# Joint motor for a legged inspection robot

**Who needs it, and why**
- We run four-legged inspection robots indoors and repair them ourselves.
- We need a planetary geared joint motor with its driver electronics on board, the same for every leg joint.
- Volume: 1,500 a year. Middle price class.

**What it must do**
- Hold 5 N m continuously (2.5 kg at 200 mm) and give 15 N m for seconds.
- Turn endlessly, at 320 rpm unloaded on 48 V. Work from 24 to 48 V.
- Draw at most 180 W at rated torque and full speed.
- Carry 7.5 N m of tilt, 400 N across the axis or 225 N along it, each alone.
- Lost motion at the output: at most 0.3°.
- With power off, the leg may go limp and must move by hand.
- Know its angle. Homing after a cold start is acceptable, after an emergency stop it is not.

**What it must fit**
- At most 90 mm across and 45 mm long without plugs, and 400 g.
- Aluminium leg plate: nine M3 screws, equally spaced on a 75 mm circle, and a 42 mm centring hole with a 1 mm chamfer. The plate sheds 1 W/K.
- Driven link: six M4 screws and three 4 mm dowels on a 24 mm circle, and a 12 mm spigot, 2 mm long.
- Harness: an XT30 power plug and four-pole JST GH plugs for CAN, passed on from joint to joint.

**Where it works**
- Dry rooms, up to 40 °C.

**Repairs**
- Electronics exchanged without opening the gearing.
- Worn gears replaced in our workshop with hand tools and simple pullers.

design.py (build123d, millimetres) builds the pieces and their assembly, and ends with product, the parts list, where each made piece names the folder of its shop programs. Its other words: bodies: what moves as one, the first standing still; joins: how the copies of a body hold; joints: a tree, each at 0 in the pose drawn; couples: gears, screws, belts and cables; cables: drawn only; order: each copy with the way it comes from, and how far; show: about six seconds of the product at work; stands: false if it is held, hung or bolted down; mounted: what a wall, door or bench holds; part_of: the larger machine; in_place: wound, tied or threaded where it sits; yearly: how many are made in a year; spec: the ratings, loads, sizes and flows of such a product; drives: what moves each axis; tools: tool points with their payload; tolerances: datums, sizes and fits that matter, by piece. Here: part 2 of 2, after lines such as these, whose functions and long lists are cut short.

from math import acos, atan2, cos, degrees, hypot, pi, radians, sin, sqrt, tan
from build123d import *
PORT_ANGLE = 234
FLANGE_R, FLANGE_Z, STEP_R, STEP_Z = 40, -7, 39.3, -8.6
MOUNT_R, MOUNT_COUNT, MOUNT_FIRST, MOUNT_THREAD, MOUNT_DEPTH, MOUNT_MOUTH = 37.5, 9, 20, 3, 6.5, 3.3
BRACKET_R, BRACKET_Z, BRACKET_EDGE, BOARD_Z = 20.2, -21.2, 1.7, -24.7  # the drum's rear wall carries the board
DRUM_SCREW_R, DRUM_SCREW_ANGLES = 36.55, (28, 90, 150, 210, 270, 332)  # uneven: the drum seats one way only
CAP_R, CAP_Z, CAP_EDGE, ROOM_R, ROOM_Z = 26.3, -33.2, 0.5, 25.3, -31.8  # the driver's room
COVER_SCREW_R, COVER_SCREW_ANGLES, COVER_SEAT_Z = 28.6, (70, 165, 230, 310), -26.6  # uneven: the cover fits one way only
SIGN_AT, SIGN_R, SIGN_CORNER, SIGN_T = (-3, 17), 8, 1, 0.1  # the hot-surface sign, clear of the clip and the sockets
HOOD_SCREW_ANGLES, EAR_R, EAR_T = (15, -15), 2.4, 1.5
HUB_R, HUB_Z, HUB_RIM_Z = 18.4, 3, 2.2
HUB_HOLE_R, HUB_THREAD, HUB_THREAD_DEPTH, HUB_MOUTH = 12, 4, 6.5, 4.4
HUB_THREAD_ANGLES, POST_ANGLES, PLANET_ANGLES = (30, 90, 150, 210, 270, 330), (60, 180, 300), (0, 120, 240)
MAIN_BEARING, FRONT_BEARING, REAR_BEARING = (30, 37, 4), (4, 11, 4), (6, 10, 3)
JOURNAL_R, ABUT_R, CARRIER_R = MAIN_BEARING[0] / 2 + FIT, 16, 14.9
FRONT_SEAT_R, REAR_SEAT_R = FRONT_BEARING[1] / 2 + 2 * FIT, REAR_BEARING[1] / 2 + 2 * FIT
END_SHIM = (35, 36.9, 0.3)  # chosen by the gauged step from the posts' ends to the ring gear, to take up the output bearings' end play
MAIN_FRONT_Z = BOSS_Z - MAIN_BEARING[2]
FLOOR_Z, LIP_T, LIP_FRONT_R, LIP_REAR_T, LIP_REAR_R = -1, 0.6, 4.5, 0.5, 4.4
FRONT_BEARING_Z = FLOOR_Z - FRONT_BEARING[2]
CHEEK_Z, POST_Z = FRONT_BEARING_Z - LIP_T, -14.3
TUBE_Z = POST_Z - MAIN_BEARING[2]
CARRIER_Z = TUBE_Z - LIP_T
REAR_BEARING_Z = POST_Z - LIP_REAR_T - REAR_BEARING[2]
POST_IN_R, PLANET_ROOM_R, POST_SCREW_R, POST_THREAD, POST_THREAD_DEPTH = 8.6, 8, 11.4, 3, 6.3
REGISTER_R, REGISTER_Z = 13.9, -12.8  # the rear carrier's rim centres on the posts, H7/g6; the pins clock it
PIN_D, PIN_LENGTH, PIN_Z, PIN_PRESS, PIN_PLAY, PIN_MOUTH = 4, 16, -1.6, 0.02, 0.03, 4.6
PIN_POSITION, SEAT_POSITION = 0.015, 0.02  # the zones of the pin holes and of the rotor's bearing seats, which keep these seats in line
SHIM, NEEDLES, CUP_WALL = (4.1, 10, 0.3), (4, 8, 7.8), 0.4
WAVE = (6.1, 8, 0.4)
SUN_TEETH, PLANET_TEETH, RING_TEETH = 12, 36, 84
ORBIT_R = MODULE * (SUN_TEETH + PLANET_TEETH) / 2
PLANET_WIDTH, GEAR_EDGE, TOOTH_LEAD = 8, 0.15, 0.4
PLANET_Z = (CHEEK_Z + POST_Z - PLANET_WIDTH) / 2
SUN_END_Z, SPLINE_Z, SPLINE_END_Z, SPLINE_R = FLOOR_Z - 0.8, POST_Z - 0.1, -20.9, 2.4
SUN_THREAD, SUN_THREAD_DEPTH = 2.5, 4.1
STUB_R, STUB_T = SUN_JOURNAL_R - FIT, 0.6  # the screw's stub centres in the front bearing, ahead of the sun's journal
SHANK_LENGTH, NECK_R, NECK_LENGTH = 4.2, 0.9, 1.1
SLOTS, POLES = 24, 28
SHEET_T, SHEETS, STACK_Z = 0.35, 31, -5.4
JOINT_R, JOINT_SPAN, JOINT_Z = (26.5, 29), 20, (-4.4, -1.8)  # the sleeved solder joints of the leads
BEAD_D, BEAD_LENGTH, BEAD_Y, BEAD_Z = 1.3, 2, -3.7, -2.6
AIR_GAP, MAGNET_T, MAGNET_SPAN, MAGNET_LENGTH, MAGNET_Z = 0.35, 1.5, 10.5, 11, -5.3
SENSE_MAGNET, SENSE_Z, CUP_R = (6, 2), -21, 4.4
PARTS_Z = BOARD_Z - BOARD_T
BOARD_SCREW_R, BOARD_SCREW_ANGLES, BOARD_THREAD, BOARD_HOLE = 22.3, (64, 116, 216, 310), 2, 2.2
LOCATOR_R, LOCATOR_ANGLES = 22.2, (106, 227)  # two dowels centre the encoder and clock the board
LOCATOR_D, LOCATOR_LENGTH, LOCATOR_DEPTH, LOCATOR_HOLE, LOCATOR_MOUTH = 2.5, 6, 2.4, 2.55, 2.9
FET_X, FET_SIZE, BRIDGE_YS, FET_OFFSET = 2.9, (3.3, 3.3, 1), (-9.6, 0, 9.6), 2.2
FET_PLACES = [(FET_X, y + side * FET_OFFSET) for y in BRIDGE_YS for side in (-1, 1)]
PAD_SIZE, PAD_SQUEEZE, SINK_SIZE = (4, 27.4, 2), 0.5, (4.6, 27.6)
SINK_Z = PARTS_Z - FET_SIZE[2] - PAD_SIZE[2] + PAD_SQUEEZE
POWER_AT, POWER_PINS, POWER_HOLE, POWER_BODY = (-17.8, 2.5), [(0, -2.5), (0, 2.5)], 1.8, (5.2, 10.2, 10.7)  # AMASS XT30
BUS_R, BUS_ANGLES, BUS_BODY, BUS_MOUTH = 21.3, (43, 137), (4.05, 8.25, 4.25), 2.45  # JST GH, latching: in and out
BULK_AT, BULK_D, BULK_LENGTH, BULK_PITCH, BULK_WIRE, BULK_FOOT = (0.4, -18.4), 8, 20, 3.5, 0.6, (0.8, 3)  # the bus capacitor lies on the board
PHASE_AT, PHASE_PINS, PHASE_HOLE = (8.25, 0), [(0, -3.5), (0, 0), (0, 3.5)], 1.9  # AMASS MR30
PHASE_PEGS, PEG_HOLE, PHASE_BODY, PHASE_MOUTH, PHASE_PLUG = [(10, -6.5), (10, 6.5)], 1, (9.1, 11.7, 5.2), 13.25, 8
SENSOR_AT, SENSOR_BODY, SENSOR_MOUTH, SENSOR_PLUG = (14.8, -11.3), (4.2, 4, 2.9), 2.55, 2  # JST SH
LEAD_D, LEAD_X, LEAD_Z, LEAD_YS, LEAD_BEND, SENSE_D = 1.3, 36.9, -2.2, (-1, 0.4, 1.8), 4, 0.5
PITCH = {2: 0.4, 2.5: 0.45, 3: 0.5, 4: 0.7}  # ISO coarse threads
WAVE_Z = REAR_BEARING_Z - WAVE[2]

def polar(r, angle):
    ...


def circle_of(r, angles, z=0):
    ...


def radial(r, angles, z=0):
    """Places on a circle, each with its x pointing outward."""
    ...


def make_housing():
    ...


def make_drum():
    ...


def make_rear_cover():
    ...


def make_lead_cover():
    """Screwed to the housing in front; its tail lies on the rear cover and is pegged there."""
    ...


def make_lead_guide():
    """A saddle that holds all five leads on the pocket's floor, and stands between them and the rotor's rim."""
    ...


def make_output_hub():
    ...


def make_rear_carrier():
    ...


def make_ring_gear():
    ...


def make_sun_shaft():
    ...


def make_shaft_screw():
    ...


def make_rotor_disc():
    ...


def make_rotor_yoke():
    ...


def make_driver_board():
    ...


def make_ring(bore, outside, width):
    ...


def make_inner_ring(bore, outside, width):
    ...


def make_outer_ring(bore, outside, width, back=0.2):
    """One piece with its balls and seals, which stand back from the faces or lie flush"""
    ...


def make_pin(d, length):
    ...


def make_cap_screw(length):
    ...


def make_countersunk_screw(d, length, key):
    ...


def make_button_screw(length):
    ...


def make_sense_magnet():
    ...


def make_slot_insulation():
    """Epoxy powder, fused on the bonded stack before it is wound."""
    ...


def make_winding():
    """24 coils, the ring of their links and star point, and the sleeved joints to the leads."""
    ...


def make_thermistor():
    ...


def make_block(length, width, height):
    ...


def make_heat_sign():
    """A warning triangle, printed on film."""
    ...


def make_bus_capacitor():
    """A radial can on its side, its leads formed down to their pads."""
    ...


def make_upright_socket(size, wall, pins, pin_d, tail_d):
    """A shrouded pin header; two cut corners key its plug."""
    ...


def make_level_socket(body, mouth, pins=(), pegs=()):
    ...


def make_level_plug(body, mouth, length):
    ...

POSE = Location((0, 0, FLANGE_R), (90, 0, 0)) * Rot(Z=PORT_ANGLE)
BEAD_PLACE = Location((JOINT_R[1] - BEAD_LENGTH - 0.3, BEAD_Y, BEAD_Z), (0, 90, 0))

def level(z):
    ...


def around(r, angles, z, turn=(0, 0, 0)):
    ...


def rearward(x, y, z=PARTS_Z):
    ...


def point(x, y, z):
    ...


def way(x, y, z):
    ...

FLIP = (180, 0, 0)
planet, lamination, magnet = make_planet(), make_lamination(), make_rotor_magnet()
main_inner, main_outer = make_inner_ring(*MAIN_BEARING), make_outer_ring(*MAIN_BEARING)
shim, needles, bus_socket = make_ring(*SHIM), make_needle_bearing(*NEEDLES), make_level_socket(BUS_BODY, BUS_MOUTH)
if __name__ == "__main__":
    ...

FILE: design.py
    planet_pin, board_dowel, mosfet = make_pin(PIN_D, PIN_LENGTH), make_pin(LOCATOR_D, LOCATOR_LENGTH), make_block(*FET_SIZE)
    carrier_screw, drum_screw = make_countersunk_screw(3, 10, 2), make_countersunk_screw(2, 5, 1.3)
    board_screw, hood_screw, cover_screw = make_cap_screw(4), make_cap_screw(5), make_button_screw(5)
    assembly = Compound(children=[
        POSE * make_housing(),  # Housing-1
        POSE * make_drum(),  # Drum-1
        POSE * make_rear_cover(),  # Rear cover-1
        POSE * make_lead_cover(),  # Lead cover-1
        POSE * make_lead_guide(),  # Lead guide-1
        POSE * make_ring_gear(),  # Ring gear-1
        level(POST_Z) * make_ring(*END_SHIM),  # Bearing shim-1
        *[level(z) * main_outer for z in (MAIN_FRONT_Z, TUBE_Z)],  # Output bearing outer
        *[level(z) * main_inner for z in (MAIN_FRONT_Z, TUBE_Z)],  # Output bearing inner
        POSE * make_output_hub(),  # Output hub-1
        POSE * make_rear_carrier(),  # Rear carrier-1
        *[place * carrier_screw for place in around(POST_SCREW_R, POST_ANGLES, CARRIER_Z + 0.04, FLIP)],  # Carrier screw
        *[place * planet_pin for place in around(ORBIT_R, PLANET_ANGLES, PIN_Z - PIN_LENGTH)],  # Planet pin
        *[place * shim for z in (CHEEK_Z - SHIM[2], POST_Z) for place in around(ORBIT_R, PLANET_ANGLES, z)],  # Thrust washer
        *[place * needles for place in around(ORBIT_R, PLANET_ANGLES, PLANET_Z + (PLANET_WIDTH - NEEDLES[2]) / 2)],  # Needle bearing
        *[place * planet for place in around(ORBIT_R, PLANET_ANGLES, PLANET_Z, (0, 0, 180 / PLANET_TEETH))],  # Planet
        level(FRONT_BEARING_Z) * make_outer_ring(*FRONT_BEARING, back=0),  # Front shaft bearing outer-1
        level(FRONT_BEARING_Z) * make_inner_ring(*FRONT_BEARING),  # Front shaft bearing inner-1
        level(REAR_BEARING_Z) * make_outer_ring(*REAR_BEARING),  # Rear shaft bearing outer-1
        level(REAR_BEARING_Z) * make_inner_ring(*REAR_BEARING),  # Rear shaft bearing inner-1
        POSE * make_sun_shaft(),  # Sun shaft-1
        level(FLOOR_Z) * make_shaft_screw(),  # Shaft screw-1
        level(WAVE_Z) * make_ring(*WAVE),  # Wave washer-1
        POSE * make_rotor_disc(),  # Rotor disc-1
        POSE * make_rotor_yoke(),  # Rotor yoke-1
        *[level(MAGNET_Z - MAGNET_LENGTH) * Rot(Z=k * 360 / POLES) * magnet for k in range(POLES)],  # Rotor magnet
        level(SENSE_Z - SENSE_MAGNET[1]) * make_sense_magnet(),  # Encoder magnet-1
        *[level(STACK_Z - (k + 1) * SHEET_T) * lamination for k in range(SHEETS)],  # Stator lamination
        POSE * make_slot_insulation(),  # Slot insulation-1
        POSE * make_winding(),  # Stator winding-1
        POSE * BEAD_PLACE * make_thermistor(),  # Thermistor-1
        rearward(0, 0, BOARD_Z) * make_driver_board(),  # Driver board-1
        *[rearward(*place) * mosfet for place in FET_PLACES],  # MOSFET
        *[place * board_dowel for place in around(LOCATOR_R, LOCATOR_ANGLES, BOARD_Z + LOCATOR_DEPTH, FLIP)],  # Board dowel
        rearward(*BULK_AT) * make_bus_capacitor(),  # Bus capacitor-1
        rearward(*POWER_AT) * make_upright_socket(POWER_BODY, 0.55, POWER_PINS, 2, 1.6),  # Power socket-1
        *[POSE * place * Rot(*FLIP) * bus_socket for place in radial(BUS_R, BUS_ANGLES, PARTS_Z)],  # CAN socket
        rearward(*PHASE_AT) * make_level_socket(PHASE_BODY, PHASE_MOUTH, PHASE_PINS, PHASE_PEGS),  # Phase socket-1
        rearward(*PHASE_AT) * make_level_plug(PHASE_BODY, PHASE_MOUTH, PHASE_PLUG),  # Phase plug-1
        rearward(*SENSOR_AT) * make_level_socket(SENSOR_BODY, SENSOR_MOUTH),  # Sensor socket-1
        rearward(*SENSOR_AT) * make_level_plug(SENSOR_BODY, SENSOR_MOUTH, SENSOR_PLUG),  # Sensor plug-1
        POSE * Pos(FET_X, 0, SINK_Z) * make_block(*PAD_SIZE),  # Thermal pad-1
        POSE * Pos(*SIGN_AT, CAP_Z - SIGN_T) * make_heat_sign(),  # Heat sign-1
        *[place * drum_screw for place in around(DRUM_SCREW_R, DRUM_SCREW_ANGLES, STEP_Z + 0.01, FLIP)],  # Drum screw
        *[place * board_screw for place in around(BOARD_SCREW_R, BOARD_SCREW_ANGLES, PARTS_Z, FLIP)],  # Board screw
        *[place * cover_screw for place in around(COVER_SCREW_R, COVER_SCREW_ANGLES, COVER_SEAT_Z, FLIP)],  # Cover screw
        *[place * hood_screw for place in around(DRUM_SCREW_R, HOOD_SCREW_ANGLES, STEP_Z - EAR_T, FLIP)],  # Lead cover screw
    ])


# The product

def copies(name, count, first=1):
    return [f"{name}-{k}" for k in range(first, first + count)]


def thread(d, pitch, start, end, male=False):
    return {"male": male, "d": d, "pitch": pitch, "from": list(start), "to": list(end)}


def made(folder, material, finish, **more):
    return {"folder": folder, "material": material, "finish": finish, **more}


def bought(name, material, finish, grams, **more):
    return {"bought": name, "material": material, "finish": finish, "grams": grams, **more}


def put(names, side, travel=40):
    return {"put": [names] if isinstance(names, str) else names, "from": side, "travel": travel}


def carrier_half(journal_z, seat_r, seat_z, pin_z):
    """The rotor's bearing seat and the pin holes run true to the journal; the joint face is the first datum."""
    zones = [((seat_r, 0, seat_z), SEAT_POSITION), *[(place, PIN_POSITION) for place in circle_of(ORBIT_R, PLANET_ANGLES, pin_z)]]
    return {"general": "ISO 2768-mK", "datums": [[*polar(REGISTER_R - 0.6, POST_ANGLES[0]), POST_Z], [JOURNAL_R, 0, journal_z]],
            "features": [{"at": list(place), "size": "H7", "position": zone} for place, zone in zones]}


def cable(d, finish, stations):
    return {"d": d, "finish": finish, "through": [["frame", point(*p), way(*heading)] for p, heading in stations]}


def phase_lead(k, colour):
    """From the winding, under the lead guide, past the port, along the drum and into the plug."""
    y, pin_y, plug_z, rear_x = LEAD_YS[k], PHASE_PINS[k][1], PARTS_Z - PHASE_BODY[2] / 2, LEAD_X - 0.5
    return cable(LEAD_D, colour, [
        ((JOINT_R[1] - 0.1, y, LEAD_Z), (1, 0, 0)), ((LEAD_X - LEAD_BEND, y, LEAD_Z), (1, 0, 0)), ((LEAD_X, y, LEAD_Z - LEAD_BEND), (0, 0, -1)),
        ((rear_x, pin_y, plug_z + LEAD_BEND), (0, 0, -1)), ((rear_x - LEAD_BEND, pin_y, plug_z), (-1, 0, 0)),
        ((PHASE_AT[0] + PHASE_MOUTH + PHASE_PLUG, pin_y, plug_z), (-1, 0, 0))])


def sensor_lead(side):
    """From the thermistor, beside the phase leads, under their plug and into its own."""
    bead, x, y, under = BEAD_PLACE.position, LEAD_X - 1.4, -5 + 0.3 * side, (BOARD_Z + PARTS_Z) / 2
    end = (SENSOR_AT[0] + SENSOR_MOUTH + SENSOR_PLUG, SENSOR_AT[1] + 0.5 * side, PARTS_Z - SENSOR_BODY[2] / 2)
    return cable(SENSE_D, "white plastic", [
        ((bead.X + BEAD_LENGTH, BEAD_Y + 0.3 * side, bead.Z), (1, 0, 0)), ((x - 2.5, BEAD_Y + 0.3 * side, bead.Z), (1, 0, 0)),
        ((x, BEAD_Y + 0.3 * side, bead.Z - 2.5), (0, 0, -1)), ((x, y, under + 2.5), (0, 0, -1)), ((x - 2.5, y, under), (-1, 0, 0)), ((26, y, under), (-1, 0, 0)),
        ((23.3 - 0.3 * side, -7.4, under - 0.8), (0, -1, -0.8)), ((21.9 - 0.3 * side, -10.2 + 0.4 * side, end[2]), (-1, -1.3, 0)), (end, (-1, 0, 0))])


FRONT, BACK, OUTWARD, CENTRE = way(0, 0, 1), way(0, 0, -1), way(1, 0, 0), point(0, 0, 0)
ANODISED, STEEL = "#55565a anodised aluminium", "steel"
RATED, PEAK, SPEED = 5, 15, 320 * 6  # N m, N m, degrees a second on 48 V
LINK, LINK_KG = 200, 2.5  # the rated link in mm, and the load at its end
TILT, RADIAL, AXIAL = 7.5, 400, 225  # what the output bearings take, each alone, at half their static rating: N m, N, N
SHEET_NAMES, MAGNET_NAMES, FET_NAMES = copies("Stator lamination", SHEETS), copies("Rotor magnet", POLES), copies("MOSFET", len(FET_PLACES))
SOCKET_NAMES = ["Power socket-1", *copies("CAN socket", 2), "Phase socket-1", "Sensor socket-1"]

product = {
    "name": "Planetary joint actuator 6010-8",
    "yearly": 1500,
    "pieces": {
        "Housing": made("housing", "aluminium 6061-T6", ANODISED),
        "Drum": made("drum", "aluminium 6061-T6", ANODISED),
        "Rear cover": made("rear_cover", "aluminium 6061-T6", ANODISED),
        "Lead cover": made("lead_cover", "PA6-GF30", "#2c2c2e plastic"),
        "Lead guide": made("lead_guide", "PA6-GF30", "#2c2c2e plastic"),
        "Output hub": made("output_hub", "aluminium 7075-T6", ANODISED),
        "Rear carrier": made("rear_carrier", "aluminium 7075-T6", "aluminium"),
        "Ring gear": made("ring_gear", "alloy steel 42CrMo4", STEEL),
        "Planet": made("planet", "case-hardening steel 16MnCr5", STEEL),
        "Sun shaft": made("sun_shaft", "case-hardening steel 16MnCr5", STEEL, threads=[thread(SUN_THREAD, PITCH[SUN_THREAD], (0, 0, SUN_END_Z), (0, 0, SUN_END_Z - SUN_THREAD_DEPTH))]),
        "Shaft screw": made("shaft_screw", "alloy steel 42CrMo4", "blackened steel", threads=[thread(SUN_THREAD, PITCH[SUN_THREAD], (0, 0, -STUB_T - NECK_LENGTH), (0, 0, -SHANK_LENGTH), True)]),
        "Rotor disc": made("rotor_disc", "aluminium 7075-T6", "aluminium"),
        "Rotor yoke": made("rotor_yoke", "mild steel S235", "zinc steel"),
        "Stator lamination": made("lamination", "electrical steel M270-35A", STEEL),
        "Driver board": made("driver_board", "FR4", "green plastic"),
        # Powder and wire are bought, and the maker coats and winds the stack
        "Slot insulation": bought("epoxy resin powder for slot insulation, class F, fused 0.15 thick", "resin", "green plastic", 1.8),
        "Stator winding": bought("three-phase motor winding 48 V 4.6 A, class H enamelled copper wire 0.56, 24 coils of 21 turns in star", "copper", "copper", 40),
        "Rotor magnet": bought("NdFeB arc magnet N45SH 11 x 5.6 x 1.5", "NdFeB", "nickel", 0.68),
        "Encoder magnet": bought("NdFeB disc magnet N35H 6 x 2, diametrically magnetised", "NdFeB", "nickel", 0.42),
        # C3 clearance: the aluminium journals swell the inner rings as they warm
        "Output bearing outer": bought("ball bearing 6706-2RS C3 30 x 37 x 4", "bearing steel 100Cr6", "chrome", 4.8),
        "Output bearing inner": bought("ball bearing 6706-2RS C3 30 x 37 x 4", "bearing steel 100Cr6", "chrome", 2.6),
        "Front shaft bearing outer": bought("ball bearing 694-2RS 4 x 11 x 4", "bearing steel 100Cr6", "#505154 rubber", 1.3),  # the finish is its seal's
        "Front shaft bearing inner": bought("ball bearing 694-2RS 4 x 11 x 4", "bearing steel 100Cr6", STEEL, 0.4),
        "Rear shaft bearing outer": bought("ball bearing MR106ZZ 6 x 10 x 3", "bearing steel 100Cr6", STEEL, 0.47),
        "Rear shaft bearing inner": bought("ball bearing MR106ZZ 6 x 10 x 3", "bearing steel 100Cr6", STEEL, 0.23),
        "Needle bearing": bought("drawn cup needle roller bearing HK0408 4 x 8 x 8", "bearing steel 100Cr6", STEEL, 1.5),
        "Planet pin": bought("hardened and ground dowel pin ISO 8734 4 x 16, 60 HRC", "bearing steel 100Cr6", STEEL, 1.55),
        "Thrust washer": bought("hardened shim washer 4 x 10 x 0.3", "spring steel", STEEL, 0.15),
        "Bearing shim": bought("precision shim ring 35 x 37 x 0.3, in steps of 0.02", "spring steel", STEEL, 0.27),
        "Wave washer": bought("wave spring washer 6.1 x 8 x 0.08, free height 0.7, 3.6 N at 0.4", "spring steel", STEEL, 0.013),
        "Board dowel": {"bought": f"ISO2338 {LOCATOR_D}x{LOCATOR_LENGTH}"},
        "Carrier screw": {"bought": "ISO10642 M3x10"},
        "Drum screw": {"bought": "ISO10642 M2x5", "finish": "blackened steel"},
        "Board screw": {"bought": "ISO4762 M2x4"},
        "Cover screw": {"bought": "ISO7380 M2.5x5", "finish": "blackened steel"},
        "Lead cover screw": {"bought": "ISO4762 M2x5", "finish": "blackened steel"},
        "Thermistor": bought("NTC thermistor bead 10k", "glass", "black plastic", 0.02),
        "MOSFET": bought("MOSFET CSD19537Q3 100 V 50 A", "epoxy", "black plastic", 0.04),
        "Bus capacitor": bought("low-ESR electrolytic capacitor 68 uF 100 V 105 C, 8 x 20", "aluminium", "black plastic", 1.6),
        "Power socket": bought("AMASS XT30UPB-M connector 15 A", "PA6", "yellow plastic", 0.9),
        "CAN socket": bought("JST SM04B-GHS-TB connector", "PA6", "white plastic", 0.15),
        "Phase socket": bought("AMASS MR30PW-M connector 15 A", "PA6", "yellow plastic", 1.4),
        "Phase plug": bought("AMASS MR30-FB plug 15 A", "PA6", "yellow plastic", 1.4),
        "Sensor socket": bought("JST SM02B-SRSS-TB connector", "PA6", "white plastic", 0.06),
        "Sensor plug": bought("JST SHR-02V-S plug", "PA6", "white plastic", 0.03),
        "Thermal pad": bought("thermal gap pad 6 W/mK 2 mm", "silicone", "#8fb4d8 rubber", 0.7),
        "Heat sign": bought("self-adhesive hot-surface sign ISO 7010 W017, side 14", "PET", "yellow plastic", 0.01),  # a second one lies in the box, for the leg plate
    },
    "tolerances": {
        "Output hub": carrier_half(MAIN_FRONT_Z + 2, FRONT_SEAT_R, FRONT_BEARING_Z + 2, CHEEK_Z + 2),
        "Rear carrier": carrier_half(TUBE_Z + 2, REAR_SEAT_R, REAR_BEARING_Z + 1.5, POST_Z - 2),
    },
    "bodies": {
        "frame": ["Housing-1"],
        "carrier": ["Output hub-1", "Rear carrier-1", *copies("Carrier screw", 3), *copies("Planet pin", 3), *copies("Thrust washer", 6),
                    *copies("Output bearing inner", 2), "Front shaft bearing outer-1", "Rear shaft bearing outer-1"],
        # The needles roll between pin and cup, in grease, and their cage turns at two thirds of the planet's speed
        **{f"planet {k}": [f"Planet-{k}", f"Needle bearing-{k}"] for k in (1, 2, 3)},
        "rotor": ["Sun shaft-1", "Shaft screw-1", "Wave washer-1", "Rotor disc-1", "Rotor yoke-1", *MAGNET_NAMES, "Encoder magnet-1",
                  "Front shaft bearing inner-1", "Rear shaft bearing inner-1"],
    },
    "joins": [
        ["Ring gear-1", "Housing-1", "glue"],  # keyed by its lugs and clamped by the bearings; retaining compound fills the play
        *[[name, "Drum-1", "press"] for name in copies("Board dowel", 2)],
        *[[f"Needle bearing-{k}", f"Planet-{k}", "press"] for k in (1, 2, 3)],
        *[[name, "Output hub-1", "press"] for name in ("Output bearing inner-1", *copies("Planet pin", 3))],
        ["Output bearing inner-2", "Rear carrier-1", "press"],
        ["Sun shaft-1", "Rotor disc-1", "press"],  # pressed and bonded
        ["Rotor yoke-1", "Rotor disc-1", "press"],  # pressed and bonded
        # Outer rings that stay where they are when the gearing is opened: retaining compound, each against a shoulder
        ["Output bearing outer-1", "Housing-1", "glue"],
        ["Front shaft bearing outer-1", "Output hub-1", "glue"], ["Rear shaft bearing outer-1", "Rear carrier-1", "glue"],
        # Threadlocker on the screws that turn; the fixed ones take it too
        ["Shaft screw-1", "Sun shaft-1", "glue"], *[[name, "Output hub-1", "glue"] for name in copies("Carrier screw", 3)],
        *[[name, "Rotor yoke-1", "glue"] for name in MAGNET_NAMES],  # spaced by a comb, north and south in turn
        ["Encoder magnet-1", "Rotor disc-1", "glue"],
        *[[a, b, "glue"] for a, b in zip(SHEET_NAMES, SHEET_NAMES[1:])],
        *[[SHEET_NAMES[k], "Housing-1", "glue"] for k in (0, SHEETS // 2, -1)],  # the stack is bonded along its whole bore
        ["Slot insulation-1", SHEET_NAMES[0], "glue"], ["Stator winding-1", "Slot insulation-1", "glue"],  # fused on; varnished
        ["Lead guide-1", "Housing-1", "glue"],  # bedded with the leads in silicone; the drum's spigot then shuts it in
        ["Thermistor-1", "Stator winding-1", "glue"],
        *[[name, "Driver board-1", "solder"] for name in (*FET_NAMES, *SOCKET_NAMES)],
        ["Bus capacitor-1", "Driver board-1", "solder"],  # and its can is bedded in silicone
        ["Phase plug-1", "Phase socket-1", "press"], ["Sensor plug-1", "Sensor socket-1", "press"],  # plugged by hand, held by friction
        ["Thermal pad-1", "Rear cover-1", "glue"],  # it clings by its own tack, and is squeezed by a quarter
        ["Heat sign-1", "Rear cover-1", "glue"],
    ],
    "joints": [
        {"name": "output", "type": "hinge", "on": "frame", "moves": "carrier", "at": CENTRE, "axis": FRONT},
        *[{"name": f"planet {k + 1}", "type": "hinge", "on": "carrier", "moves": f"planet {k + 1}", "at": point(*p), "axis": FRONT}
          for k, p in enumerate(circle_of(ORBIT_R, PLANET_ANGLES, PLANET_Z + PLANET_WIDTH / 2))],
        {"name": "rotor", "type": "hinge", "on": "carrier", "moves": "rotor", "at": point(0, 0, PLANET_Z), "axis": FRONT},
    ],
    "couples": [
        *[{"follows": f"planet {k}", "drive": "output", "ratio": -RING_TEETH / PLANET_TEETH, "between": [f"Planet-{k}", "Ring gear-1"]} for k in (1, 2, 3)],
        {"follows": "rotor", "drive": "planet 1", "ratio": -PLANET_TEETH / SUN_TEETH, "between": ["Sun shaft-1", "Planet-1"]},
    ],
    # 0.15 N m / A x 4.6 A (14 A for seconds) x 8 x 0.9; the speed is without load, 270 rpm at the rated torque
    # 0.42 ohm a phase: holding the rated torque loses 13 W cold.
    # Rated torque at full speed loses 35 W, and needs the flange on an aluminium link that sheds 1 W/K.
    # The controller cuts the current back at 140 C in the winding or 85 C on the board (thermistor R10), whichever comes first.
    "drives": [{"joint": "output", "by": ["Stator winding-1", "Rotor magnet-1"], "rated": RATED, "peak": PEAK, "speed": SPEED, "brake": False}],
    "tools": [{"on": "Output hub-1", "at": point(*polar(HUB_R, -PORT_ANGLE), HUB_Z), "payload_kg": round(LINK_KG * LINK / HUB_R, 1)}],
    # Rails: VBUS 24 to 48 V, 3.8 A rated and 10 A peak, from the robot's fuse and stop contactor through the power socket (J1);
    #   the bus capacitor damps the switch-on to 73 V at most, D1 clamps at 87 V, and all that lies on VBUS is rated 100 V.
    #   KEEP 24 to 48 V, 40 mA, from before the contactor through the CAN sockets: it feeds only the logic, which counts on through a stop.
    #   10 V, 80 mA from U6 (on VBUS or KEEP) for the gate drivers and U7; 3.3 V, 120 mA from U7 for controller, encoder, amplifiers and CAN.
    # Motor: bridges Q1 to Q6, 14 A peak, through the phase socket (J3) and three 20 AWG leads.
    # Thermistor: the controller's analogue input, through the sensor socket (J4) and two 32 AWG leads.
    # Encoder: U2 on the board, facing the rotor's magnet. After a cold start the joint must home on a proximity switch on the leg, read by the robot's controller.
    # Commands: CAN sockets (J2 in, J5 out); the robot terminates the bus.
    # No brake, no fan; braking current goes back to the robot's battery. If the contactor opens, the controller's comparator shuts the bridges at 58 V.
    "cables": [phase_lead(0, "yellow plastic"), phase_lead(1, "green plastic"), phase_lead(2, "red plastic"), sensor_lead(-1), sensor_lead(1)],
    "order": [
        {"put": ["Housing-1"]},
        put("Ring gear-1", BACK),
        {"group": "stator", "steps": [
            {"put": SHEET_NAMES[:1]}, *[put(name, BACK, 5) for name in SHEET_NAMES[1:]],
            {"put": ["Slot insulation-1"], "in_place": "poured"}, {"put": ["Stator winding-1"], "in_place": "wound"}, put("Thermistor-1", OUTWARD, 10)]},
        put("@stator", BACK),
        put("Lead guide-1", BACK),
        {"group": "hub", "steps": [
            {"put": ["Output hub-1"]}, put(copies("Planet pin", 3), BACK), put(["Output bearing outer-1", "Output bearing inner-1"], BACK),
            put(["Front shaft bearing outer-1", "Front shaft bearing inner-1"], FRONT)]},
        put("@hub", FRONT),
        put(copies("Thrust washer", 3), BACK),
        *[{"group": f"planet {k}", "steps": [{"put": [f"Planet-{k}"]}, put(f"Needle bearing-{k}", BACK)]} for k in (1, 2, 3)],
        *[put(f"@planet {k}", BACK) for k in (1, 2, 3)],
        put(copies("Thrust washer", 3, 4), BACK),
        put("Bearing shim-1", BACK),  # gauged with the hub held home; the tube is still open
        {"group": "rear carrier", "steps": [
            {"put": ["Rear carrier-1"]}, put(["Output bearing outer-2", "Output bearing inner-2"], FRONT),
            put(["Rear shaft bearing outer-1", "Rear shaft bearing inner-1"], BACK)]},
        put("@rear carrier", BACK),
        put(copies("Carrier screw", 3), BACK),
        {"group": "rotor", "steps": [
            {"put": ["Rotor disc-1"]}, put("Sun shaft-1", FRONT), put("Rotor yoke-1", FRONT), put(MAGNET_NAMES, FRONT),
            put("Encoder magnet-1", BACK), put("Wave washer-1", FRONT)]},
        put("@rotor", BACK),
        put("Shaft screw-1", FRONT),
        {"group": "drum", "steps": [{"put": ["Drum-1"]}, put(copies("Board dowel", 2), BACK)]},
        put("@drum", BACK),
        put(copies("Drum screw", 6), BACK),
        {"group": "driver", "steps": [{"put": ["Driver board-1"]}, put(FET_NAMES, BACK), put([*SOCKET_NAMES, "Bus capacitor-1"], BACK)]},
        put("@driver", BACK),
        put(copies("Board screw", 4), BACK),
        put(["Phase plug-1", "Sensor plug-1"], OUTWARD),
        {"group": "cover", "steps": [{"put": ["Rear cover-1"]}, put("Thermal pad-1", FRONT), put("Heat sign-1", BACK)]},
        put("@cover", BACK),
        put(copies("Cover screw", 4), BACK),
        put("Lead cover-1", BACK),
        put(copies("Lead cover screw", 2), BACK),
    ],
    "show": [{"move": {"output": 60}, "seconds": 1}, {"move": {"output": -60}, "seconds": 1.2}, {"move": {"output": 0}, "seconds": 0.8},
             {"move": {"output": 360}, "seconds": 3, "steady": True}],
    "stands": False,
    "mounted": ["Housing-1"],
    "part_of": "robot leg",
    "spec": {
        "grams": 355,
        "size": [2 * FLANGE_R, None, 2 * FLANGE_R],
        "volts": 48,
        "watts": 180,
        "mates": [["Housing-1", f"PCD {2 * MOUNT_R:g}"], ["Output hub-1", f"PCD {2 * HUB_HOLE_R:g}"]],
        "loads": [{"joint": "output", "newton_metres": PEAK},
                  {"on": "Output hub-1", "newtons": 1000 * TILT / LINK, "way": FRONT, "at": point(LINK, 0, HUB_Z)},
                  {"on": "Output hub-1", "newtons": RADIAL, "way": OUTWARD, "at": point(0, 0, HUB_Z)},
                  {"on": "Output hub-1", "newtons": AXIAL, "way": FRONT, "at": point(0, 0, HUB_Z)}],
    },
}
